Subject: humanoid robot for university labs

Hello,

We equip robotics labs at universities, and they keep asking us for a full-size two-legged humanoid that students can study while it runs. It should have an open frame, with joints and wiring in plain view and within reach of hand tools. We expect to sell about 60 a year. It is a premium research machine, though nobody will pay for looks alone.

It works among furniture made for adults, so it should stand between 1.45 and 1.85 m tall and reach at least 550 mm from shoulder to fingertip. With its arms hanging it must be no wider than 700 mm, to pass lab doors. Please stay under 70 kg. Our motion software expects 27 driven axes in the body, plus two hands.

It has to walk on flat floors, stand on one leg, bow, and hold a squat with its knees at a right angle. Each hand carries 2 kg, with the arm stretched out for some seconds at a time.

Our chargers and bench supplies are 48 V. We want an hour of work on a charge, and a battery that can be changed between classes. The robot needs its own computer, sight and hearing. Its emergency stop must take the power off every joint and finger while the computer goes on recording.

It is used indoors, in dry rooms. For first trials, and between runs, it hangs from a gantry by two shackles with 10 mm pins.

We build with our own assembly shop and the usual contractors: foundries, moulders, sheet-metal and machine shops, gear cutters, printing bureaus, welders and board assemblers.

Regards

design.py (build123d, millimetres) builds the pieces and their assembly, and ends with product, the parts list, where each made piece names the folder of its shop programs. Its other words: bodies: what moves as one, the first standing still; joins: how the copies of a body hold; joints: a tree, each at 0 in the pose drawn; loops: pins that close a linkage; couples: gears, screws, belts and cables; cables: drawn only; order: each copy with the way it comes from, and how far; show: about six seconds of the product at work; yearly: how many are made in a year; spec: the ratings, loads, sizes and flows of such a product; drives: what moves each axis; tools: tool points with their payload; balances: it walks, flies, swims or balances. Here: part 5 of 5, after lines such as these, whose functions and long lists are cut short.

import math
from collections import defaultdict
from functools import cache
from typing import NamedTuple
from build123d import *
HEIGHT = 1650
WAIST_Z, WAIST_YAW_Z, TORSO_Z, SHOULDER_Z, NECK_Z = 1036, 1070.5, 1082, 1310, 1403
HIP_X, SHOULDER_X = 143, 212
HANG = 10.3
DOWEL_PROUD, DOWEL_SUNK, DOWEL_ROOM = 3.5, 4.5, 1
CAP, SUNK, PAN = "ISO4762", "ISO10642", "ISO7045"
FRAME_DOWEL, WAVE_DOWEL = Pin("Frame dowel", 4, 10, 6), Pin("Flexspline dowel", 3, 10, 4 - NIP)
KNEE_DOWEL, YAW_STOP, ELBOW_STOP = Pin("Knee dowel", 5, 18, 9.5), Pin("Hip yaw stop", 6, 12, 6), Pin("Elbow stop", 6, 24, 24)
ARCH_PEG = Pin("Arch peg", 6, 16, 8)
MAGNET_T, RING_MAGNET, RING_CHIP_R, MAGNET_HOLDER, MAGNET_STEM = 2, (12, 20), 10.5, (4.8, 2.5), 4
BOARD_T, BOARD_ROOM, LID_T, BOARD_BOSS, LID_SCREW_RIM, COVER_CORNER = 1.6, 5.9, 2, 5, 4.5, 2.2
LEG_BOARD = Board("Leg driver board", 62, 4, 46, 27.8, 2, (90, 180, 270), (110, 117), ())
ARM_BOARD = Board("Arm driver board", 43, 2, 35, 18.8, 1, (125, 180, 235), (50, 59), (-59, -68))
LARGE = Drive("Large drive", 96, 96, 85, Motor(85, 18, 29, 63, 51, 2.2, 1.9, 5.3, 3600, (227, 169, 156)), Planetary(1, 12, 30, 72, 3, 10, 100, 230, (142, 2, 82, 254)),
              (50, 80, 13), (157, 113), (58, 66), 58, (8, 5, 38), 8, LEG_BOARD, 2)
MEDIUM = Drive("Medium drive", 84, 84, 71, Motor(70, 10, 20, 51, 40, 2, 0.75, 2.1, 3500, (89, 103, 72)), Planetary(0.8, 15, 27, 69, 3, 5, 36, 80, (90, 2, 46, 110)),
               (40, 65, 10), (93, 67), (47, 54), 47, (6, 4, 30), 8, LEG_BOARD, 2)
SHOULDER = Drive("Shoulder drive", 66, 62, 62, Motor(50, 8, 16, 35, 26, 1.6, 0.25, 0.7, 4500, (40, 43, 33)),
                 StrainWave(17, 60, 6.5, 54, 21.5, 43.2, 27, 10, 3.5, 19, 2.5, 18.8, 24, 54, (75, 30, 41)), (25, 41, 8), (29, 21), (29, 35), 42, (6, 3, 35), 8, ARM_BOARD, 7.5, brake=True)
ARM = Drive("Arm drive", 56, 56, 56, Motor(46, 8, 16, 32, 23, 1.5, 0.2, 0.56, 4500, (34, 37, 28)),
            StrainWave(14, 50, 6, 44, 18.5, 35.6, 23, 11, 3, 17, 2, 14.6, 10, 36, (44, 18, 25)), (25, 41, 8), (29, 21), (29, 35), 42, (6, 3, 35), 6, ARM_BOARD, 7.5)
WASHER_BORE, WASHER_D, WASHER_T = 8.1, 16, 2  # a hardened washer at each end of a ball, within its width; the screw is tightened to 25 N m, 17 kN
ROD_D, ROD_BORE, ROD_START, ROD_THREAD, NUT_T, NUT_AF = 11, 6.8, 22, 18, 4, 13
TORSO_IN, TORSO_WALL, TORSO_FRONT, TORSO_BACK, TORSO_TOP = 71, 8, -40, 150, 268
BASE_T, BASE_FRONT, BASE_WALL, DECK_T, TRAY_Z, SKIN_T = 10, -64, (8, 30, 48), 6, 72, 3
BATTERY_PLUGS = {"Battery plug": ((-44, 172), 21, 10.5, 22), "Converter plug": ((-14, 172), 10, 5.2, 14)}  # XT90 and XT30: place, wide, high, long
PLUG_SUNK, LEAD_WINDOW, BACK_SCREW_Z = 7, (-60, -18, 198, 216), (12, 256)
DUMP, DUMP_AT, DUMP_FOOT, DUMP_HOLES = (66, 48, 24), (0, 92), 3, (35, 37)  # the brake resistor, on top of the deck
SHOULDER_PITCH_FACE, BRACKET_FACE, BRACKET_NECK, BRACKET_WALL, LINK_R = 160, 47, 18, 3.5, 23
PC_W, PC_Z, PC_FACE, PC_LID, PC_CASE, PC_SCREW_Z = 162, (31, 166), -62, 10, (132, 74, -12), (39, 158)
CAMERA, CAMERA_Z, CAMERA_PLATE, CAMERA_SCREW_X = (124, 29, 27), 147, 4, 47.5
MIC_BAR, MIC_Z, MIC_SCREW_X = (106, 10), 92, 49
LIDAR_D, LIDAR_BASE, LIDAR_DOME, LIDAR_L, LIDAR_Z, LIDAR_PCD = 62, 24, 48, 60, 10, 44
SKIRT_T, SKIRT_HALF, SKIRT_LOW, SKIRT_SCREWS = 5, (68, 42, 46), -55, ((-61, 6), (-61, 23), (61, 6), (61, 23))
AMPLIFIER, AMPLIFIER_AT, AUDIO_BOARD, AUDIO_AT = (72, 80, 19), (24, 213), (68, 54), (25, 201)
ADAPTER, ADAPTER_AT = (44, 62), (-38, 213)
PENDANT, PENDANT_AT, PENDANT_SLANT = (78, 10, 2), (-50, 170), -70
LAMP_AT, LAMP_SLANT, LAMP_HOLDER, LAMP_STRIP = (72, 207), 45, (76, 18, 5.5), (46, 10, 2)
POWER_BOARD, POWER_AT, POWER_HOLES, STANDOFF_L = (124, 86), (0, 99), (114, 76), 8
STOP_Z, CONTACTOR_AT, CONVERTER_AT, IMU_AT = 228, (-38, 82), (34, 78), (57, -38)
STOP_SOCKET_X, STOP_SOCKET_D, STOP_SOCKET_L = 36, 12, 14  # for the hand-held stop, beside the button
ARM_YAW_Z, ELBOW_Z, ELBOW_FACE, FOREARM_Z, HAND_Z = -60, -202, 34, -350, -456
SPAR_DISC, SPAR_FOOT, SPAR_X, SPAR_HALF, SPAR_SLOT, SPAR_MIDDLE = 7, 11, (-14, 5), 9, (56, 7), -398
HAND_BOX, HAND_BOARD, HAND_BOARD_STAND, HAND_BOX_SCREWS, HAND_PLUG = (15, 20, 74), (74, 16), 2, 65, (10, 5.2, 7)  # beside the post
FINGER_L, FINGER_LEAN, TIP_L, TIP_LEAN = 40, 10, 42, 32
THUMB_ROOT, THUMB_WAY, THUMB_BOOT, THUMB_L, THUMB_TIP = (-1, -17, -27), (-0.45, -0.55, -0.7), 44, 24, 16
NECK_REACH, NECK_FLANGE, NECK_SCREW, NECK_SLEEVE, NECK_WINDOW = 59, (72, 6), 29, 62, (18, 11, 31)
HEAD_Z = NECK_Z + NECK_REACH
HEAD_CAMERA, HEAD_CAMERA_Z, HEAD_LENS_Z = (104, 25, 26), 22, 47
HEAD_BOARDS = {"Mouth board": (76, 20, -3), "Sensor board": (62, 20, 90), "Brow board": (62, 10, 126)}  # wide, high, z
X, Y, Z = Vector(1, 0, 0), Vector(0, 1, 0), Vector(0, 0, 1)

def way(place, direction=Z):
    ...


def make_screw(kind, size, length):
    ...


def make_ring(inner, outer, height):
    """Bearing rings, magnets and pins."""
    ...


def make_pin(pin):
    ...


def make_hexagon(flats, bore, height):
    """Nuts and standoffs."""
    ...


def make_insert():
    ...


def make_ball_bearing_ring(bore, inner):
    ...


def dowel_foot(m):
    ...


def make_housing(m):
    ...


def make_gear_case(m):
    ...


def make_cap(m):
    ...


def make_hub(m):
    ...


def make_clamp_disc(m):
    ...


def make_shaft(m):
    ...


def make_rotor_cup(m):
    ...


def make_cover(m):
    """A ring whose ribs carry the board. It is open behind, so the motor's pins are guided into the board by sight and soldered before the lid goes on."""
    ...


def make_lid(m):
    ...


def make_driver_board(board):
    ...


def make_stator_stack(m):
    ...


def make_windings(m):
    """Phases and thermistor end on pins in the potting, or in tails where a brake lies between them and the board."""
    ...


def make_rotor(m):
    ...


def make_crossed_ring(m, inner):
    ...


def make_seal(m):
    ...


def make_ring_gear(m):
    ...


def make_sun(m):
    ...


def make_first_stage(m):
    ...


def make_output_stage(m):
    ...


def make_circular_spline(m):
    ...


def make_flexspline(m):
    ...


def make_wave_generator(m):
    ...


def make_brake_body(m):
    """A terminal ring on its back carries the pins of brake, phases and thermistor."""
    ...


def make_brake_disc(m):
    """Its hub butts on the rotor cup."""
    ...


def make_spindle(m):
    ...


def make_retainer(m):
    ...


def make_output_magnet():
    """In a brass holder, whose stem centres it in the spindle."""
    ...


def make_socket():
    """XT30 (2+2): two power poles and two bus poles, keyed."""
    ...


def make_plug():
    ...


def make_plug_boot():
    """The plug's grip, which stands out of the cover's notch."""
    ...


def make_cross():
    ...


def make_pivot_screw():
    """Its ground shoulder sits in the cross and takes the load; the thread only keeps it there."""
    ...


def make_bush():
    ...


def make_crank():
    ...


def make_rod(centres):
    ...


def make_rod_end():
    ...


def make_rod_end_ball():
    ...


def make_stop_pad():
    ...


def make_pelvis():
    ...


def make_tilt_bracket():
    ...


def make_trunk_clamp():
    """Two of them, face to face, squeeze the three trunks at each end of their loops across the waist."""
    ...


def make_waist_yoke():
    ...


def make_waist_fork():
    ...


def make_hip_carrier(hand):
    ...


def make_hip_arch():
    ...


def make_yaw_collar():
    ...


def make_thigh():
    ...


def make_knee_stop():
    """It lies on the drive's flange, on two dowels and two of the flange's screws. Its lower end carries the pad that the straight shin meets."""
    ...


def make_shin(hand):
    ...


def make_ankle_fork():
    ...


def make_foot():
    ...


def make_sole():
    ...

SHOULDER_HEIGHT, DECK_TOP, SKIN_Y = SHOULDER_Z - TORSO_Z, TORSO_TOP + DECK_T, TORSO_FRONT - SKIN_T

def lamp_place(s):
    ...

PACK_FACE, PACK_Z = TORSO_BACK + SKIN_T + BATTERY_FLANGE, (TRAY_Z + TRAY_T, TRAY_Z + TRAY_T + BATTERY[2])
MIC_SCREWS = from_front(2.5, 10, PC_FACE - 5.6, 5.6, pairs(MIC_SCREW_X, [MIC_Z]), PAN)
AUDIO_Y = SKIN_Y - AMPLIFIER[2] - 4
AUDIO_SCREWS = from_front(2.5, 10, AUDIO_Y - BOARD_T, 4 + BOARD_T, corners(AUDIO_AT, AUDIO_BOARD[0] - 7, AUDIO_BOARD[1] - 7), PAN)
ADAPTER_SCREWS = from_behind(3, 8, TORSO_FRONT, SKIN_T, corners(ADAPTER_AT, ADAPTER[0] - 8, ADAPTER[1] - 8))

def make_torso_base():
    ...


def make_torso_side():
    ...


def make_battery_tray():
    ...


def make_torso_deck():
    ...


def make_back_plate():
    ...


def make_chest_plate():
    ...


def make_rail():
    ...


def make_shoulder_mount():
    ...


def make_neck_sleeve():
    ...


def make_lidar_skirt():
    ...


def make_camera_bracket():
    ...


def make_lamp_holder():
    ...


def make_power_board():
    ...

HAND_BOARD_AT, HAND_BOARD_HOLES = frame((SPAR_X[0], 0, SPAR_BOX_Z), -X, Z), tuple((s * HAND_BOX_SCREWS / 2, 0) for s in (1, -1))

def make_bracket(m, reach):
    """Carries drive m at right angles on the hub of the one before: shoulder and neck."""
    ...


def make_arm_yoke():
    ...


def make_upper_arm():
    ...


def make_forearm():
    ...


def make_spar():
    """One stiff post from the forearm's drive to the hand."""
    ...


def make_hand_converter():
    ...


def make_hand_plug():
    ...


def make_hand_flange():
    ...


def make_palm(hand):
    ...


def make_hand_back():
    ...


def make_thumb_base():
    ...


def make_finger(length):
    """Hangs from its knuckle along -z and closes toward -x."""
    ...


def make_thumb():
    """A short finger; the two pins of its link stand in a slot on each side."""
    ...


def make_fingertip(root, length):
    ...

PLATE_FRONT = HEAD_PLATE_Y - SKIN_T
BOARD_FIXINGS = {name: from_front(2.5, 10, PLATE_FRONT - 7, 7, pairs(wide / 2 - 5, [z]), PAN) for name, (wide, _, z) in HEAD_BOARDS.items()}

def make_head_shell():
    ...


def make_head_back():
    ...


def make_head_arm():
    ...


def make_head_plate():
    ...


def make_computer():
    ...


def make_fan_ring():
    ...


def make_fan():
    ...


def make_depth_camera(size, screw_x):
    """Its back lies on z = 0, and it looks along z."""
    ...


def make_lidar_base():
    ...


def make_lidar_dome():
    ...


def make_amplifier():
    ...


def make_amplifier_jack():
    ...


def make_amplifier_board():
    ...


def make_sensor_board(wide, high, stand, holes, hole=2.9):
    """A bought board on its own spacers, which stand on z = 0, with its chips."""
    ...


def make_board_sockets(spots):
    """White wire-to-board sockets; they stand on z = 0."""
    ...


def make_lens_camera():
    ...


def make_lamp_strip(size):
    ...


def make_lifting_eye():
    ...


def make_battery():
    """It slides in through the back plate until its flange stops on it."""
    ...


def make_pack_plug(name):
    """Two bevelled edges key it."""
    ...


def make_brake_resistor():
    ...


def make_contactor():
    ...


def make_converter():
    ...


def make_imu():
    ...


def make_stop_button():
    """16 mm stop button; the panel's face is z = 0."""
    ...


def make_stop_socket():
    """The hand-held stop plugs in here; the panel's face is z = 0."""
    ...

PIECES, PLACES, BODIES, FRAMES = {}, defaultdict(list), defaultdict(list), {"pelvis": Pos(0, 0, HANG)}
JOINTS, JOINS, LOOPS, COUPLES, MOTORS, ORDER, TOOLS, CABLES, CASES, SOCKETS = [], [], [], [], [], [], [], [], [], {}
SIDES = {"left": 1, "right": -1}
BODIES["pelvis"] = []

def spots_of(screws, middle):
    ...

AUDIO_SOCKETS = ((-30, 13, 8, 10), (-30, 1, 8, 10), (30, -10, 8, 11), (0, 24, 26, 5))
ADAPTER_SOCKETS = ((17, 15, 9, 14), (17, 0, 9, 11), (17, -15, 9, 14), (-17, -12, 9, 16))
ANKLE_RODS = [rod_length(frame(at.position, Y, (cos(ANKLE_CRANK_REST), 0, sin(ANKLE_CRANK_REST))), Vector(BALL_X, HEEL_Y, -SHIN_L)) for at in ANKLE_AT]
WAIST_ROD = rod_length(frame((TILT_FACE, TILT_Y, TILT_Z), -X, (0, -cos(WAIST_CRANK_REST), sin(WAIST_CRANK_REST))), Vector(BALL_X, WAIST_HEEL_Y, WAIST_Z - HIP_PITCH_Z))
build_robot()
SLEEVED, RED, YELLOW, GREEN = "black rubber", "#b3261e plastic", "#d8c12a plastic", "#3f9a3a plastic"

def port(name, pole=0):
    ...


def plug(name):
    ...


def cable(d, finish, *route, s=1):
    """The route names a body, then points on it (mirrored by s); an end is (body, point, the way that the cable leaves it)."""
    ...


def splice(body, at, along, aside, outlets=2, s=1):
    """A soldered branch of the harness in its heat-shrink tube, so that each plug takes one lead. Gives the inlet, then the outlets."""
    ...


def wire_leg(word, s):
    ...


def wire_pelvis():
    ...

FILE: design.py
def wire_arm(word, s):
    shoulder, upper, fore, spar = (f"{word} {part}" for part in ("shoulder", "upper arm", "forearm", "spar"))
    box, board, middle = SHOULDER_X + SPAR_X[1] + HAND_BOX[0] / 2, SHOULDER_X + SPAR_X[0] - HAND_BOARD_STAND - BOARD_T / 2, SHOULDER_Z + SPAR_MIDDLE
    at_side, roll, down, up = splice("torso", (100, 98, 1168), Z, Y, 3, s)
    at_top, pitch, neck = splice("torso", (92, 88, 1250), Z, Y, s=s)
    at_arm, yaw, on = splice(upper, (268, -6, 1216), (0.3, 0.2, -1), X, s=s)
    at_forearm, turn, elbow = splice(fore, (252, 18, 1058), (-0.3, 0.2, -1), Y, s=s)
    cable(7, SLEEVED, port(f"{word} arm"), (68, 110, 1131), (90, 103, 1137), at_side, s=s)
    cable(5, SLEEVED, up, at_top, s=s)
    cable(5, SLEEVED, pitch, (84, 80, 1290), (69, 62, 1307), plug(f"{word} shoulder pitch"), s=s)
    if s > 0:
        cable(4, SLEEVED, neck, (80, 90, 1288), (50, 72, 1302), (30, 50, 1317), plug("neck yaw"))
    else:
        cable(4, SLEEVED, neck, (-80, 88, 1288), (-60, 62, 1296), (-53, 40, 1322), (-52, 22, 1362), (-54, 48, 1398), "neck", (-44, 72, 1430), (-32, 64, 1456), plug("neck pitch"))
    # A raised arm winds this lead round the shoulder bracket, and takes up its loop under the arm
    cable(5, SLEEVED, roll, (107, 79, 1204), (126, 57, 1203), (146, 27, 1163), (156, -1, 1168), (158, -16, 1228), (158, -48, 1275), shoulder, (164, -52, 1325), (180, -47, 1362), (202, -46, 1370),
          plug(f"{word} shoulder roll"), s=s)
    cable(6, SLEEVED, down, (104, 84, 1222), (108, 68, 1262), (122, 50, 1270), (134, 28, 1242), (142, 0, 1192), (164, -34, 1176), upper, (192, -46, 1206), (216, -44, 1240), (250, -22, 1244), at_arm, s=s)
    cable(4, SLEEVED, yaw, (268, -1, 1182), plug(f"{word} arm yaw"), s=s)
    # It passes the elbow on its axis. The splice and the elbow's lead keep to the forearm's side and back, out of the crook
    cable(6, SLEEVED, on, (281, -3, 1171), (285, -4, 1133), fore, (267, 10, 1088), at_forearm, s=s)
    cable(4, SLEEVED, turn, (252, 12, 1022), (251, -12, 1006), (237, -33, 1008), (220, -51, 1022), plug(f"{word} forearm roll"), s=s)
    cable(4, SLEEVED, elbow, (240, 34, 1030), (214, 46, 1034), (187, 50, 1062), (172, 51, 1105), (171, 53, 1139), (170, 37, 1153), plug(f"{word} elbow"), s=s)
    cable(6, SLEEVED, port(f"{word} hand"), (40, 70, 1135), (80, 68, 1133), (102, 58, 1159), (103, 54, 1215), (101, 73, 1261), (118, 98, 1268), (132, 116, 1240), (142, 108, 1192), (166, 76, 1176), upper,
          (212, 48, 1215), (256, 26, 1218), (286, 14, 1178), (280, 14, 1120), fore, (270, 28, 1070), (256, 32, 1015), (280, 26, 972), spar, (290, 30, 935), (256, 42, 918), (spar, (s * box, HAND_BOX[1] / 2, middle + 18), Y), s=s)
    cable(2, SLEEVED, (spar, (s * box, HAND_BOX[1] / 2, middle - 20), Y), (SHOULDER_X - 2, 20, middle - 20), (spar, (s * board, HAND_BOARD[1] / 2, middle - 20), Y), s=s)
    outlet = (SHOULDER_X + ARM.output[2] / 2, 0, SHOULDER_Z + HAND_Z)
    cable(3, RED, (spar, (s * (outlet[0] - 2), 0, middle - HAND_BOX[2] / 2), -Z), (*outlet[:2], outlet[2] + SPAR_FOOT), (spar, (s * outlet[0], *outlet[1:]), Z), s=s)


def pack_lead(name, pole=0):
    (x, z), _, _, length = BATTERY_PLUGS[name]
    return "torso", (x + pole, PACK_FACE + length - PLUG_SUNK, TORSO_Z + z), Y

def wire_torso():
    t, lid = "torso", TORSO_Z + PC_Z[1]
    (cx, cy), studs, brick, sockets = CONTACTOR_AT, TORSO_Z + TORSO_TOP - 49, TORSO_Z + TORSO_TOP - 22, AUDIO_Y - BOARD_T - 3
    cable(6, RED, pack_lead("Battery plug", 5.5), (-39, 184, 1259), (-39, 189, 1272), (-39, 184, 1285), (-39, 171, 1290), (-39, 140, 1288), (-38, 106, 1281), (t, (cx, cy + 9, studs), -Z))
    cable(6, RED, (t, (cx, cy - 9, studs), -Z), (-56, 88, 1283), (-86, 112, 1284), (-94, 124, 1230), (-94, 122, 1160), (-72, 122, 1135), (-20, 130, 1140), port("battery", 3.6))
    cable(6, SLEEVED, pack_lead("Battery plug", -5.5), (-50, 184, 1259), (-50, 189, 1272), (-50, 184, 1285), (-50, 171, 1290), (-52, 144, 1290), (-68, 126, 1290), (-91, 130, 1272), (-96, 134, 1220), (-96, 128, 1152), (-70, 126, 1127),
          (-26, 133, 1132), port("battery", -3.6))
    cable(4, RED, pack_lead("Converter plug"), (-18, 181, 1270), (-23, 166, 1287), (-24, 146, 1287), (-8, 116, 1284), (16, 97, 1300), (t, (20, 95, brick), -Z))
    cable(4, SLEEVED, (t, (48, 95, brick), -Z), (60, 104, 1304), (86, 112, 1287), (88, 114, 1220), (88, 100, 1150), (70, 86, 1133), port("converter"))
    cable(5, SLEEVED, (t, (DUMP_AT[0] + DUMP[0] / 2, DUMP_AT[1], TORSO_Z + DECK_TOP + DUMP[2] / 2), X), (52, 106, 1370), (51, 131, 1353), (55, 131, 1310), (83, 124, 1286), (93, 133, 1221), (95, 131, 1158), (83, 118, 1141),
          (62, 100, 1137), port("resistor"))
    cable(3, SLEEVED, (t, (0, TORSO_BACK + SKIN_T - 34, TORSO_Z + STOP_Z), -Y), (-14, 108, 1302), (-60, 112, 1296), (-84, 104, 1280), (-84, 78, 1220), (-86, 82, 1148), (-68, 80, 1128), port("stop"))
    cable(3, SLEEVED, (t, (6, 125, TORSO_Z + STOP_Z), X), (31, 129, TORSO_Z + STOP_Z), (t, (STOP_SOCKET_X, TORSO_BACK + SKIN_T - STOP_SOCKET_L, TORSO_Z + STOP_Z), -Y))
    cable(3, SLEEVED, (t, (cx - 18, cy, studs + 20), -X), (-76, 78, 1316), (-85, 70, 1285), (-84, 66, 1220), (-86, 62, 1148), (-66, 60, 1124), port("coil"))
    cable(5, SLEEVED, port("waist"), (0, 92, 1134), (0, 68, 1145), plug("waist yaw"))
    cable(4, SLEEVED, port("computer"), (50, 52, 1130), (60, 20, 1130), (58, -12, 1136), (t, (56, -24, TORSO_Z + PC_CASE[1]), -Z))
    cable(3, SLEEVED, (t, (IMU_AT[0] + 2, IMU_AT[1] + 6, TORSO_Z + BASE_T + 10), Z), (t, (IMU_AT[0] + 2, IMU_AT[1] + 6, TORSO_Z + PC_CASE[1]), -Z))
    cable(5, SLEEVED, port("bus"), (-22, 62, 1136), (-62, 60, 1134), (-91, 48, 1148), (-90, 10, 1195), (-90, -35, 1235), (-80, -66, 1262), (-62, -72, 1280), (t, (-55, SKIN_Y - 13.6, 1283), -Y))
    cable(8, SLEEVED, (t, (LIDAR_D / 2 + 24, BASE_FRONT - SKIRT_T - 11, TORSO_Z + LIDAR_Z - 4), X), (100, -76, 1100), (130, -60, 1150), (124, -36, 1208), (96, -12, 1232), (t, (PC_CASE[0] / 2, -17, 1232), X))
    cable(4, SLEEVED, (t, (CAMERA[0] / 2, -78, TORSO_Z + CAMERA_Z), X), (92, -66, 1222), (98, -30, 1205), (82, -15, 1198), (t, (PC_CASE[0] / 2, -18, 1198), X))
    for k in (0, 1):
        cable(4, SLEEVED, (t, (-48 - 8 * k, -26, lid), Z), (-48 - 8 * k, -18, 1310), (-49 - 8 * k, -12, 1356), (-50 - 10 * k, 36, 1408), "head", (-78 - 8 * k, 14, 1482), (-92 - 5 * k, -38, 1540 + 6 * k),
              (-74, -40, 1560 + 8 * k), (-40 + 10 * k, -42, 1570), (-14 + 24 * k, -62, 1573), ("head", (-10 + 20 * k, PLATE_FRONT - 6.2, HEAD_Z + 100), Z))
    cable(6, SLEEVED, (t, (50, -26, lid), Z), (50, -18, 1310), (52, -10, 1356), (54, 28, 1378), (64, 30, 1412), (62, -14, 1416), "head", (42, -46, 1427), (30, -65, 1437), ("head", (24, PLATE_FRONT - 6.2, HEAD_Z - 13), -Z))
    for colour, k in ((RED, 0), (SLEEVED, 2.2)):
        cable(2, colour, ("head", (-28, PLATE_FRONT - 7, HEAD_Z + 126 + k), -Y), (-30, -80, 1580 + k), (-2, -82, 1566 + k), (28, -80, 1578 + k), ("head", (16, PLATE_FRONT - 7, HEAD_Z + 96 + k), -Y))
    cable(3, SLEEVED, ("head", (-19, PLATE_FRONT - 3, HEAD_Z + HEAD_LENS_Z), -X), (-29, -68, 1518), (-18, -68, 1530), ("head", (-14, PLATE_FRONT - 6.2, HEAD_Z + 80), -Z))
    cable(3, SLEEVED, ("head", (-30, PLATE_FRONT - 12, HEAD_Z + HEAD_CAMERA_Z + 12.5), Z), (-34, -76, 1515), (-23, -70, 1530), ("head", (-20, PLATE_FRONT - 6.2, HEAD_Z + 80), -Z))
    cable(3, SLEEVED, (t, (-21, SKIN_Y - 13.6, 1280), -Y), (-22, -68, 1268), (-24, -60, 1256), (t, (-26, -50, lid), Z))
    for colour, k in ((YELLOW, 0), (GREEN, 1)):
        cable(1.6, colour, (t, (-5, sockets, 1284 + 12 * k), -Y), (-14, -88, 1272 + 6 * k), (-20 + 4 * k, -102, 1250), (-36, -106, 1236 + 4 * k), (-54, -102, 1242), ("pendant", (-49.5, -94, 1251), -Y))
    for colours, k in (((YELLOW, RED), 0), ((SLEEVED, SLEEVED), 2)):
        cable(1.6, colours[0], (t, (-40, PC_FACE - 5.6, TORSO_Z + MIC_Z + k), -Y), (-66, -76, 1178 + k), (-88, -60, 1184 + k), (-84, -20, 1190 + k), (t, (-PC_CASE[0] / 2, -18, 1190 + k), -X))
        cable(1.6, colours[1], (t, (55, sockets, 1273 + k), -Y), (76, -80, 1262 + k), (100, -62, 1245 + k), (94, -20, 1218 + k), (t, (PC_CASE[0] / 2, -18, 1214 + k), X))
    cable(3, SLEEVED, (t, (30, SKIN_Y - 10, TORSO_Z + AMPLIFIER_AT[1] + AMPLIFIER[1] / 2), Z), (31, -48, 1358), (38, -32, 1368), (44, -16, 1356), (40, -18, 1310), (t, (40, -26, lid), Z))
    for s in SIDES.values():
        strip = [(Pos(0, 0, TORSO_Z) * lamp_place(s) * Pos(16, v, LAMP_HOLDER[2])).position for v in (2 * s, -2 * s)]
        cable(1.6, RED, (t, (25 + 8 * s, sockets, 1307), -Y), (25 + 20 * s, -84, 1330), (s * 66, -68, 1332), (t, strip[0], -Y))
        cable(1.6, SLEEVED, (t, (25 + 5 * s, sockets, 1307), -Y), (25 + 18 * s, -86, 1332), (s * 68, -70, 1333), (t, strip[1], -Y))


def wire_brake(m, body, place):
    """A braked motor's tails pass the brake in a groove, and are soldered to the pins on its back while the drive is open."""
    rim, at = m.motor.od / 2, lambda r, angle, z: tuple((place * Rot(0, 0, angle) * Pos(r, 0, z)).position)
    for k, angle in enumerate(m.board.phases):
        lane = 175 + 5 * k
        cable(1, "copper", (body, at(rim - 2, lane, m.z_coils + 3), way(place, (-1, 0, -1))), at(rim + 1.5, lane, m.z_brake - 1), at(rim + 1.5, lane, m.z_tail + 3), at(rim - 2, (lane + angle) / 2, m.z_tail - 0.8),
              (body, at(m.board.pin_r + m.board.pin / 2, angle, m.z_tail - 1), way(place * Rot(0, 0, angle), X)))


for word, s in SIDES.items():
    wire_leg(word, s)
    wire_arm(word, s)
wire_pelvis()
wire_torso()
for m, body, place in CASES:
    if m.brake:
        wire_brake(m, body, place)


def both(**moves):
    return {f"{word} {name.replace('_', ' ')}": value for word in SIDES for name, value in moves.items()}


def grip(share):
    return both(index_finger=60 * share, middle_finger=60 * share, ring_finger=60 * share, little_finger=60 * share, thumb=12 * share, thumb_turn=20 * share)


def stride(lifted, standing, s):
    swing = {"hip pitch": 50, "hip roll": 8, "hip yaw": 10, "knee": 75, "ankle pitch": 18, "ankle roll": 8, "shoulder pitch": -25, "elbow": 25}
    return {**{f"{lifted} {name}": value for name, value in swing.items()}, **{f"{standing} {name}": 0 for name in swing},
            f"{standing} shoulder pitch": 30, f"{standing} elbow": 55, "waist yaw": 12 * s, "waist roll": -5 * s, "neck yaw": -12 * s}


REST = {name: 0 for name in stride("left", "right", 1)}
SHOW = [
    {"move": both(shoulder_roll=14, elbow=25), "seconds": 0.4},
    {"move": stride("left", "right", 1), "seconds": 0.8},
    {"move": stride("right", "left", -1), "seconds": 1},
    {"move": {**REST, **both(shoulder_pitch=50, elbow=45, arm_yaw=-10, forearm_roll=30), "waist pitch": 25, "neck pitch": 15}, "seconds": 1},
    {"move": {**grip(1), **both(forearm_roll=-20)}, "seconds": 0.5},
    {"move": {**grip(0), "waist pitch": 0, "neck pitch": -10, "neck yaw": -35, "right shoulder pitch": 20, "right shoulder roll": 80, "right arm yaw": 80, "right elbow": 95,
              "left shoulder pitch": 10}, "seconds": 1},
    {"move": {"right elbow": 55, "right forearm roll": 50}, "seconds": 0.4},
    {"move": {**REST, **both(shoulder_roll=0, arm_yaw=0, forearm_roll=0), "neck pitch": 0}, "seconds": 1},
]

if __name__ == "__main__":
    assembly = Compound(children=[
        *[at * make_pelvis() for at in PLACES["Pelvis"]],  # Pelvis
        *[at * make_housing(LARGE) for at in PLACES["Large drive housing"]],  # Large drive housing
        *[at * make_stator_stack(LARGE) for at in PLACES["Large drive stator"]],  # Large drive stator
        *[at * make_windings(LARGE) for at in PLACES["Large drive windings"]],  # Large drive windings
        *[at * make_shaft(LARGE) for at in PLACES["Large drive shaft"]],  # Large drive shaft
        *[at * make_ball_bearing_ring(8, True) for at in PLACES["Bearing 688 inner ring"]],  # Bearing 688 inner ring
        *[at * make_ball_bearing_ring(8, False) for at in PLACES["Bearing 688 outer ring"]],  # Bearing 688 outer ring
        *[at * make_rotor_cup(LARGE) for at in PLACES["Large drive rotor cup"]],  # Large drive rotor cup
        *[at * make_rotor(LARGE) for at in PLACES["Large drive rotor"]],  # Large drive rotor
        *[at * make_sun(LARGE) for at in PLACES["Large drive sun"]],  # Large drive sun
        *[at * make_ring_gear(LARGE) for at in PLACES["Large drive ring gear"]],  # Large drive ring gear
        *[at * make_first_stage(LARGE) for at in PLACES["Large drive first stage"]],  # Large drive first stage
        *[at * make_output_stage(LARGE) for at in PLACES["Large drive output stage"]],  # Large drive output stage
        *[at * make_crossed_ring(LARGE, False) for at in PLACES["Large drive outer ring"]],  # Large drive outer ring
        *[at * make_crossed_ring(LARGE, True) for at in PLACES["Large drive inner ring"]],  # Large drive inner ring
        *[at * make_cap(LARGE) for at in PLACES["Large drive cap"]],  # Large drive cap
        *[at * make_seal(LARGE) for at in PLACES["Large drive seal"]],  # Large drive seal
        *[at * make_hub(LARGE) for at in PLACES["Large drive hub"]],  # Large drive hub
        *[at * make_spindle(LARGE) for at in PLACES["Large drive spindle"]],  # Large drive spindle
        *[at * make_ring(0, LARGE.dowel, DOWEL_PROUD - dowel_foot(LARGE)) for at in PLACES["Leg dowel"]],  # Leg dowel
        *[at * make_ring(*RING_MAGNET, MAGNET_T) for at in PLACES["Rotor magnet"]],  # Rotor magnet
        *[at * make_output_magnet() for at in PLACES["Output magnet"]],  # Output magnet
        *[at * make_driver_board(LEG_BOARD) for at in PLACES["Leg driver board"]],  # Leg driver board
        *[at * make_socket() for at in PLACES["Drive socket"]],  # Drive socket
        *[at * make_cover(LARGE) for at in PLACES["Large drive cover"]],  # Large drive cover
        *[at * make_plug() for at in PLACES["Drive plug"]],  # Drive plug
        *[at * make_hip_carrier(1) for at in PLACES["Left hip carrier"]],  # Left hip carrier
        *[at * make_shin(1) for at in PLACES["Left shin"]],  # Left shin
        *[at * make_bush() for at in PLACES["Pivot bush"]],  # Pivot bush
        *[at * make_ankle_fork() for at in PLACES["Ankle fork"]],  # Ankle fork
        *[at * make_foot() for at in PLACES["Foot"]],  # Foot
        *[at * make_sole() for at in PLACES["Sole"]],  # Sole
        *[at * make_cross() for at in PLACES["Cross"]],  # Cross
        *[at * make_pivot_screw() for at in PLACES["Pivot screw"]],  # Pivot screw
        *[at * make_housing(MEDIUM) for at in PLACES["Medium drive housing"]],  # Medium drive housing
        *[at * make_stator_stack(MEDIUM) for at in PLACES["Medium drive stator"]],  # Medium drive stator
        *[at * make_windings(MEDIUM) for at in PLACES["Medium drive windings"]],  # Medium drive windings
        *[at * make_shaft(MEDIUM) for at in PLACES["Medium drive shaft"]],  # Medium drive shaft
        *[at * make_rotor_cup(MEDIUM) for at in PLACES["Medium drive rotor cup"]],  # Medium drive rotor cup
        *[at * make_rotor(MEDIUM) for at in PLACES["Medium drive rotor"]],  # Medium drive rotor
        *[at * make_sun(MEDIUM) for at in PLACES["Medium drive sun"]],  # Medium drive sun
        *[at * make_ring_gear(MEDIUM) for at in PLACES["Medium drive ring gear"]],  # Medium drive ring gear
        *[at * make_first_stage(MEDIUM) for at in PLACES["Medium drive first stage"]],  # Medium drive first stage
        *[at * make_output_stage(MEDIUM) for at in PLACES["Medium drive output stage"]],  # Medium drive output stage
        *[at * make_crossed_ring(MEDIUM, False) for at in PLACES["Medium drive outer ring"]],  # Medium drive outer ring
        *[at * make_crossed_ring(MEDIUM, True) for at in PLACES["Medium drive inner ring"]],  # Medium drive inner ring
        *[at * make_cap(MEDIUM) for at in PLACES["Medium drive cap"]],  # Medium drive cap
        *[at * make_seal(MEDIUM) for at in PLACES["Medium drive seal"]],  # Medium drive seal
        *[at * make_hub(MEDIUM) for at in PLACES["Medium drive hub"]],  # Medium drive hub
        *[at * make_spindle(MEDIUM) for at in PLACES["Medium drive spindle"]],  # Medium drive spindle
        *[at * make_cover(MEDIUM) for at in PLACES["Medium drive cover"]],  # Medium drive cover
        *[at * make_crank() for at in PLACES["Crank"]],  # Crank
        *[at * make_rod(ANKLE_RODS[0]) for at in PLACES["Long rod"]],  # Long rod
        *[at * make_rod_end() for at in PLACES["Rod end"]],  # Rod end
        *[at * make_rod_end_ball() for at in PLACES["Rod end ball"]],  # Rod end ball
        *[at * make_hexagon(NUT_AF, 8, NUT_T) for at in PLACES["Lock nut"]],  # Lock nut
        *[at * make_rod(ANKLE_RODS[1]) for at in PLACES["Short rod"]],  # Short rod
        *[at * make_yaw_collar() for at in PLACES["Yaw collar"]],  # Yaw collar
        *[at * make_thigh() for at in PLACES["Thigh"]],  # Thigh
        *[at * make_hip_arch() for at in PLACES["Hip arch"]],  # Hip arch
        *[at * make_hip_carrier(-1) for at in PLACES["Right hip carrier"]],  # Right hip carrier
        *[at * make_shin(-1) for at in PLACES["Right shin"]],  # Right shin
        *[at * make_waist_yoke() for at in PLACES["Waist yoke"]],  # Waist yoke
        *[at * make_waist_fork() for at in PLACES["Waist fork"]],  # Waist fork
        *[at * make_torso_base() for at in PLACES["Torso base"]],  # Torso base
        *[at * make_hexagon(5.5, 3, STANDOFF_L) for at in PLACES["Standoff"]],  # Standoff
        *[at * make_tilt_bracket() for at in PLACES["Tilt bracket"]],  # Tilt bracket
        *[at * make_rod(WAIST_ROD) for at in PLACES["Waist rod"]],  # Waist rod
        *[at * make_power_board() for at in PLACES["Power board"]],  # Power board
        *[at * make_imu() for at in PLACES["Inertial sensor"]],  # Inertial sensor
        *[at * make_torso_side() for at in PLACES["Torso side"]],  # Torso side
        *[at * make_battery_tray() for at in PLACES["Battery tray"]],  # Battery tray
        *[at * make_torso_deck() for at in PLACES["Torso deck"]],  # Torso deck
        *[at * make_contactor() for at in PLACES["Contactor"]],  # Contactor
        *[at * make_converter() for at in PLACES["Converter"]],  # Converter
        *[at * make_neck_sleeve() for at in PLACES["Neck sleeve"]],  # Neck sleeve
        *[at * make_computer() for at in PLACES["Computer"]],  # Computer
        *[at * make_fan_ring() for at in PLACES["Fan ring"]],  # Fan ring
        *[at * make_fan() for at in PLACES["Fan"]],  # Fan
        *[at * make_camera_bracket() for at in PLACES["Camera bracket"]],  # Camera bracket
        *[at * make_depth_camera(CAMERA, CAMERA_SCREW_X) for at in PLACES["Chest camera"]],  # Chest camera
        *[at * make_sensor_board(*MIC_BAR, 4, spots_of(MIC_SCREWS, (0, MIC_Z))) for at in PLACES["Microphone bar"]],  # Microphone bar
        *[at * make_lidar_skirt() for at in PLACES["Lidar skirt"]],  # Lidar skirt
        *[at * make_lidar_base() for at in PLACES["Lidar base"]],  # Lidar base
        *[at * make_lidar_dome() for at in PLACES["Lidar dome"]],  # Lidar dome
        *[at * make_chest_plate() for at in PLACES["Chest plate"]],  # Chest plate
        *[at * make_amplifier() for at in PLACES["Amplifier"]],  # Amplifier
        *[at * make_sensor_board(*AUDIO_BOARD, 4, spots_of(AUDIO_SCREWS, AUDIO_AT)) for at in PLACES["Audio board"]],  # Audio board
        *[at * make_board_sockets(AUDIO_SOCKETS) for at in PLACES["Audio board sockets"]],  # Audio board sockets
        *[at * make_sensor_board(*ADAPTER, 6, spots_of(ADAPTER_SCREWS, ADAPTER_AT), 3) for at in PLACES["Bus adapter"]],  # Bus adapter
        *[at * make_board_sockets(ADAPTER_SOCKETS) for at in PLACES["Bus adapter sockets"]],  # Bus adapter sockets
        *[at * make_lamp_holder() for at in PLACES["Lamp holder"]],  # Lamp holder
        *[at * make_lamp_strip(LAMP_STRIP) for at in PLACES["Lamp strip"]],  # Lamp strip
        *[at * make_shoulder_mount() for at in PLACES["Shoulder mount"]],  # Shoulder mount
        *[at * make_lifting_eye() for at in PLACES["Lifting eye"]],  # Lifting eye
        *[at * make_housing(SHOULDER) for at in PLACES["Shoulder drive housing"]],  # Shoulder drive housing
        *[at * make_stator_stack(SHOULDER) for at in PLACES["Shoulder drive stator"]],  # Shoulder drive stator
        *[at * make_windings(SHOULDER) for at in PLACES["Shoulder drive windings"]],  # Shoulder drive windings
        *[at * make_shaft(SHOULDER) for at in PLACES["Shoulder drive shaft"]],  # Shoulder drive shaft
        *[at * make_rotor_cup(SHOULDER) for at in PLACES["Shoulder drive rotor cup"]],  # Shoulder drive rotor cup
        *[at * make_rotor(SHOULDER) for at in PLACES["Shoulder drive rotor"]],  # Shoulder drive rotor
        *[at * make_wave_generator(SHOULDER) for at in PLACES["Shoulder drive wave generator"]],  # Shoulder drive wave generator
        *[at * make_circular_spline(SHOULDER) for at in PLACES["Shoulder drive circular spline"]],  # Shoulder drive circular spline
        *[at * make_flexspline(SHOULDER) for at in PLACES["Shoulder drive flexspline"]],  # Shoulder drive flexspline
        *[at * make_clamp_disc(SHOULDER) for at in PLACES["Shoulder drive clamp disc"]],  # Shoulder drive clamp disc
        *[at * make_gear_case(SHOULDER) for at in PLACES["Shoulder drive gear case"]],  # Shoulder drive gear case
        *[at * make_crossed_ring(SHOULDER, False) for at in PLACES["Shoulder drive outer ring"]],  # Shoulder drive outer ring
        *[at * make_crossed_ring(SHOULDER, True) for at in PLACES["Shoulder drive inner ring"]],  # Shoulder drive inner ring
        *[at * make_cap(SHOULDER) for at in PLACES["Shoulder drive cap"]],  # Shoulder drive cap
        *[at * make_seal(SHOULDER) for at in PLACES["Shoulder drive seal"]],  # Shoulder drive seal
        *[at * make_hub(SHOULDER) for at in PLACES["Shoulder drive hub"]],  # Shoulder drive hub
        *[at * make_spindle(SHOULDER) for at in PLACES["Shoulder drive spindle"]],  # Shoulder drive spindle
        *[at * make_ring(0, ARM.dowel, DOWEL_PROUD - dowel_foot(ARM)) for at in PLACES["Arm dowel"]],  # Arm dowel
        *[at * make_brake_body(SHOULDER) for at in PLACES["Shoulder drive brake"]],  # Shoulder drive brake
        *[at * make_brake_disc(SHOULDER) for at in PLACES["Shoulder drive brake disc"]],  # Shoulder drive brake disc
        *[at * make_driver_board(ARM_BOARD) for at in PLACES["Arm driver board"]],  # Arm driver board
        *[at * make_cover(SHOULDER) for at in PLACES["Shoulder drive cover"]],  # Shoulder drive cover
        *[at * make_bracket(SHOULDER, SHOULDER_X - SHOULDER_PITCH_FACE) for at in PLACES["Shoulder bracket"]],  # Shoulder bracket
        *[at * make_housing(ARM) for at in PLACES["Arm drive housing"]],  # Arm drive housing
        *[at * make_stator_stack(ARM) for at in PLACES["Arm drive stator"]],  # Arm drive stator
        *[at * make_windings(ARM) for at in PLACES["Arm drive windings"]],  # Arm drive windings
        *[at * make_shaft(ARM) for at in PLACES["Arm drive shaft"]],  # Arm drive shaft
        *[at * make_ball_bearing_ring(6, True) for at in PLACES["Bearing 686 inner ring"]],  # Bearing 686 inner ring
        *[at * make_ball_bearing_ring(6, False) for at in PLACES["Bearing 686 outer ring"]],  # Bearing 686 outer ring
        *[at * make_rotor_cup(ARM) for at in PLACES["Arm drive rotor cup"]],  # Arm drive rotor cup
        *[at * make_rotor(ARM) for at in PLACES["Arm drive rotor"]],  # Arm drive rotor
        *[at * make_wave_generator(ARM) for at in PLACES["Arm drive wave generator"]],  # Arm drive wave generator
        *[at * make_circular_spline(ARM) for at in PLACES["Arm drive circular spline"]],  # Arm drive circular spline
        *[at * make_flexspline(ARM) for at in PLACES["Arm drive flexspline"]],  # Arm drive flexspline
        *[at * make_clamp_disc(ARM) for at in PLACES["Arm drive clamp disc"]],  # Arm drive clamp disc
        *[at * make_gear_case(ARM) for at in PLACES["Arm drive gear case"]],  # Arm drive gear case
        *[at * make_crossed_ring(ARM, False) for at in PLACES["Arm drive outer ring"]],  # Arm drive outer ring
        *[at * make_crossed_ring(ARM, True) for at in PLACES["Arm drive inner ring"]],  # Arm drive inner ring
        *[at * make_cap(ARM) for at in PLACES["Arm drive cap"]],  # Arm drive cap
        *[at * make_seal(ARM) for at in PLACES["Arm drive seal"]],  # Arm drive seal
        *[at * make_hub(ARM) for at in PLACES["Arm drive hub"]],  # Arm drive hub
        *[at * make_spindle(ARM) for at in PLACES["Arm drive spindle"]],  # Arm drive spindle
        *[at * make_cover(ARM) for at in PLACES["Arm drive cover"]],  # Arm drive cover
        *[at * make_spar() for at in PLACES["Spar"]],  # Spar
        *[at * make_palm(1) for at in PLACES["Left palm"]],  # Left palm
        *[at * make_hand_flange() for at in PLACES["Hand flange"]],  # Hand flange
        *[at * make_hand_back() for at in PLACES["Hand back"]],  # Hand back
        *[at * make_finger(FINGER_L) for at in PLACES["Finger"]],  # Finger
        *[at * make_fingertip(FINGER_L, TIP_L) for at in PLACES["Fingertip"]],  # Fingertip
        *[at * make_thumb_base() for at in PLACES["Thumb base"]],  # Thumb base
        *[at * make_thumb() for at in PLACES["Thumb"]],  # Thumb
        *[at * make_fingertip(THUMB_L, THUMB_TIP) for at in PLACES["Thumb tip"]],  # Thumb tip
        *[at * make_forearm() for at in PLACES["Forearm"]],  # Forearm
        *[at * make_upper_arm() for at in PLACES["Upper arm"]],  # Upper arm
        *[at * make_arm_yoke() for at in PLACES["Arm yoke"]],  # Arm yoke
        *[at * make_palm(-1) for at in PLACES["Right palm"]],  # Right palm
        *[at * make_lamp_strip(PENDANT) for at in PLACES["Pendant lamp"]],  # Pendant lamp
        *[at * make_bracket(ARM, NECK_REACH) for at in PLACES["Neck bracket"]],  # Neck bracket
        *[at * make_head_arm() for at in PLACES["Head arm"]],  # Head arm
        *[at * make_head_plate() for at in PLACES["Head plate"]],  # Head plate
        *[at * make_depth_camera(HEAD_CAMERA, 22.5) for at in PLACES["Head camera"]],  # Head camera
        *[at * make_lens_camera() for at in PLACES["Lens camera"]],  # Lens camera
        *[at * make_sensor_board(*HEAD_BOARDS["Mouth board"][:2], 7 - BOARD_T, spots_of(BOARD_FIXINGS["Mouth board"], (0, HEAD_BOARDS["Mouth board"][2]))) for at in PLACES["Mouth board"]],  # Mouth board
        *[at * make_sensor_board(*HEAD_BOARDS["Sensor board"][:2], 7 - BOARD_T, spots_of(BOARD_FIXINGS["Sensor board"], (0, HEAD_BOARDS["Sensor board"][2]))) for at in PLACES["Sensor board"]],  # Sensor board
        *[at * make_sensor_board(*HEAD_BOARDS["Brow board"][:2], 7 - BOARD_T, spots_of(BOARD_FIXINGS["Brow board"], (0, HEAD_BOARDS["Brow board"][2]))) for at in PLACES["Brow board"]],  # Brow board
        *[at * make_head_shell() for at in PLACES["Head shell"]],  # Head shell
        *[at * make_insert() for at in PLACES["Insert"]],  # Insert
        *[at * make_head_back() for at in PLACES["Head back"]],  # Head back
        *[at * make_battery() for at in PLACES["Battery"]],  # Battery
        *[at * make_back_plate() for at in PLACES["Back plate"]],  # Back plate
        *[at * make_stop_button() for at in PLACES["Stop button"]],  # Stop button
        *[at * make_hexagon(20, 16, 4) for at in PLACES["Stop button nut"]],  # Stop button nut
        *[at * make_stop_socket() for at in PLACES["Stop socket"]],  # Stop socket
        *[at * make_hexagon(14, STOP_SOCKET_D, 3) for at in PLACES["Stop socket nut"]],  # Stop socket nut
        *[at * make_rail() for at in PLACES["Rail"]],  # Rail
        *[at * make_retainer(LARGE) for at in PLACES["Retaining ring 16"]],  # Retaining ring 16
        *[at * make_retainer(ARM) for at in PLACES["Retaining ring 13"]],  # Retaining ring 13
        *[at * make_plug_boot() for at in PLACES["Drive plug boot"]],  # Drive plug boot
        *[at * make_pin(FRAME_DOWEL) for at in PLACES["Frame dowel"]],  # Frame dowel
        *[at * make_pin(WAVE_DOWEL) for at in PLACES["Flexspline dowel"]],  # Flexspline dowel
        *[at * make_pin(YAW_STOP) for at in PLACES["Hip yaw stop"]],  # Hip yaw stop
        *[at * make_pin(ELBOW_STOP) for at in PLACES["Elbow stop"]],  # Elbow stop
        *[at * make_pin(ARCH_PEG) for at in PLACES["Arch peg"]],  # Arch peg
        *[at * make_amplifier_board() for at in PLACES["Amplifier board"]],  # Amplifier board
        *[at * make_amplifier_jack() for at in PLACES["Amplifier socket"]],  # Amplifier socket
        *[at * make_brake_resistor() for at in PLACES["Brake resistor"]],  # Brake resistor
        *[at * make_pack_plug("Battery plug") for at in PLACES["Battery plug"]],  # Battery plug
        *[at * make_pack_plug("Converter plug") for at in PLACES["Converter plug"]],  # Converter plug
        *[at * make_knee_stop() for at in PLACES["Knee stop"]],  # Knee stop
        *[at * make_pin(KNEE_DOWEL) for at in PLACES["Knee dowel"]],  # Knee dowel
        *[at * make_stop_pad() for at in PLACES["Stop pad"]],  # Stop pad
        *[at * make_trunk_clamp() for at in PLACES["Trunk clamp"]],  # Trunk clamp
        *[at * make_ring(WASHER_BORE, WASHER_D, WASHER_T) for at in PLACES["Seat washer"]],  # Seat washer
        *[at * make_lid(LARGE) for at in PLACES["Large drive lid"]],  # Large drive lid
        *[at * make_lid(MEDIUM) for at in PLACES["Medium drive lid"]],  # Medium drive lid
        *[at * make_lid(SHOULDER) for at in PLACES["Shoulder drive lid"]],  # Shoulder drive lid
        *[at * make_lid(ARM) for at in PLACES["Arm drive lid"]],  # Arm drive lid
        *[at * make_hand_converter() for at in PLACES["Left hand converter"]],  # Left hand converter
        *[at * make_hand_converter() for at in PLACES["Right hand converter"]],  # Right hand converter
        *[at * make_hand_plug() for at in PLACES["Hand plug"]],  # Hand plug
        *[at * make_sensor_board(*HAND_BOARD, HAND_BOARD_STAND, HAND_BOARD_HOLES) for at in PLACES["Hand supply board"]],  # Hand supply board
        *[at * make_screw(CAP, 2.5, 6) for at in PLACES["Cap screw M2.5x6"]],  # Cap screw M2.5x6
        *[at * make_screw(CAP, 2.5, 8) for at in PLACES["Cap screw M2.5x8"]],  # Cap screw M2.5x8
        *[at * make_screw(CAP, 3, 10) for at in PLACES["Cap screw M3x10"]],  # Cap screw M3x10
        *[at * make_screw(CAP, 3, 12) for at in PLACES["Cap screw M3x12"]],  # Cap screw M3x12
        *[at * make_screw(CAP, 3, 14) for at in PLACES["Cap screw M3x14"]],  # Cap screw M3x14
        *[at * make_screw(CAP, 3, 16) for at in PLACES["Cap screw M3x16"]],  # Cap screw M3x16
        *[at * make_screw(CAP, 3, 20) for at in PLACES["Cap screw M3x20"]],  # Cap screw M3x20
        *[at * make_screw(CAP, 3, 25) for at in PLACES["Cap screw M3x25"]],  # Cap screw M3x25
        *[at * make_screw(CAP, 3, 35) for at in PLACES["Cap screw M3x35"]],  # Cap screw M3x35
        *[at * make_screw(CAP, 3, 6) for at in PLACES["Cap screw M3x6"]],  # Cap screw M3x6
        *[at * make_screw(CAP, 3, 8) for at in PLACES["Cap screw M3x8"]],  # Cap screw M3x8
        *[at * make_screw(CAP, 4, 10) for at in PLACES["Cap screw M4x10"]],  # Cap screw M4x10
        *[at * make_screw(CAP, 4, 12) for at in PLACES["Cap screw M4x12"]],  # Cap screw M4x12
        *[at * make_screw(CAP, 4, 16) for at in PLACES["Cap screw M4x16"]],  # Cap screw M4x16
        *[at * make_screw(CAP, 4, 20) for at in PLACES["Cap screw M4x20"]],  # Cap screw M4x20
        *[at * make_screw(CAP, 4, 25) for at in PLACES["Cap screw M4x25"]],  # Cap screw M4x25
        *[at * make_screw(CAP, 4, 30) for at in PLACES["Cap screw M4x30"]],  # Cap screw M4x30
        *[at * make_screw(CAP, 5, 16) for at in PLACES["Cap screw M5x16"]],  # Cap screw M5x16
        *[at * make_screw(CAP, 5, 25) for at in PLACES["Cap screw M5x25"]],  # Cap screw M5x25
        *[at * make_screw(CAP, 8, 30) for at in PLACES["Cap screw M8x30"]],  # Cap screw M8x30
        *[at * make_screw(PAN, 2, 16) for at in PLACES["Pan screw M2x16"]],  # Pan screw M2x16
        *[at * make_screw(PAN, 2, 6) for at in PLACES["Pan screw M2x6"]],  # Pan screw M2x6
        *[at * make_screw(PAN, 2.5, 10) for at in PLACES["Pan screw M2.5x10"]],  # Pan screw M2.5x10
        *[at * make_screw(PAN, 2.5, 30) for at in PLACES["Pan screw M2.5x30"]],  # Pan screw M2.5x30
        *[at * make_screw(PAN, 3, 5) for at in PLACES["Pan screw M3x5"]],  # Pan screw M3x5
        *[at * make_screw(SUNK, 2, 6) for at in PLACES["Countersunk screw M2x6"]],  # Countersunk screw M2x6
        *[at * make_screw(SUNK, 3, 10) for at in PLACES["Countersunk screw M3x10"]],  # Countersunk screw M3x10
        *[at * make_screw(SUNK, 3, 12) for at in PLACES["Countersunk screw M3x12"]],  # Countersunk screw M3x12
        *[at * make_screw(SUNK, 3, 8) for at in PLACES["Countersunk screw M3x8"]],  # Countersunk screw M3x8
        *[at * make_screw(SUNK, 4, 12) for at in PLACES["Countersunk screw M4x12"]],  # Countersunk screw M4x12
        *[at * make_screw(SUNK, 4, 16) for at in PLACES["Countersunk screw M4x16"]],  # Countersunk screw M4x16
    ])

product = {
    "name": "Open-frame bipedal humanoid robot",
    "yearly": 60,
    "pieces": PIECES,
    "bodies": dict(BODIES),
    "joins": JOINS,
    "joints": JOINTS,
    "loops": LOOPS,
    "couples": COUPLES,
    "drives": MOTORS,
    "tools": TOOLS,
    "balances": True,
    # Rails. 48 V: battery, 19 Ah, 60 A fuse, XT90 plug -> contactor -> power board -> 30 A fuses to each leg and the pelvis, 15 A to each arm and the waist.
    #   Behind the contactor, a chopper on the power board lays the 3.3 ohm brake resistor across the bus at 57.6 V: 1 kW, for the fraction of a second that a fall lasts.
    #   Its 7 A slow fuse opens in seconds if the chopper sticks; its thermostat lies in the stop circuit; its latched four-pole plug fits no other socket.
    #   24 V 12 A: converter, on the battery's second outlet with its 10 A fuse -> power board -> computer 5.2 A (with fan, lidar, amplifier and USB) on an 8 A fuse;
    #   stop button -> hand-held stop, on 5 m of lead from its socket -> the resistor's thermostat -> coils of contactor and hand relay; hand relay -> each hand, through its supply board and converter, 1.3 A on a 3 A fuse.
    #   5 V 5 A: the computer's USB -> cameras, hub, microphones, inertial sensor, bus adapter, audio board and lamps, 3.3 A in all.
    # Each joint's motor, its thermistor and the shoulder's brake are soldered into the driver board in its own cover, which carries both encoders.
    #   Rated and peak phase currents: large 15 and 42 A, medium 6 and 16 A, shoulder and arm 2.5 and 7 A, switched at 40 kHz. The bus gives only the power: at rated torque and 180 degrees
    #   a second a large drive draws 7.5 A and a medium one 2.5 A. A driver takes 15 A from its plug, or 30 A for a second; the controller keeps each branch under its fuse.
    #   One sleeved trunk carries 48 V (4 mm2 to legs and pelvis) and CAN along each branch, and a splice gives each plug a lead of its own: hip roll, hip yaw, knee, both cranks;
    #   waist cranks, hip pitches; waist yaw; shoulder pitch, neck, shoulder roll, arm yaw, forearm roll, elbow.
    #   The CAN pairs meet on the power board in four buses, which one lead joins to the bus adapter. Each ends in 120 ohm at both its far ends: a jumper on the last driver, or the hand's own.
    # The battery's own button switches the robot on. Either stop drops contactor and hand relay: all joints and fingers lose their supply, the shoulder brakes close,
    #   and the computer, which stays on, reads the stop at its 24 V input.
    "cables": CABLES,
    "order": ORDER,
    "show": SHOW,
    "spec": {"grams": 55000, "size": [None, None, HEIGHT + HANG], "volts": 48},
}
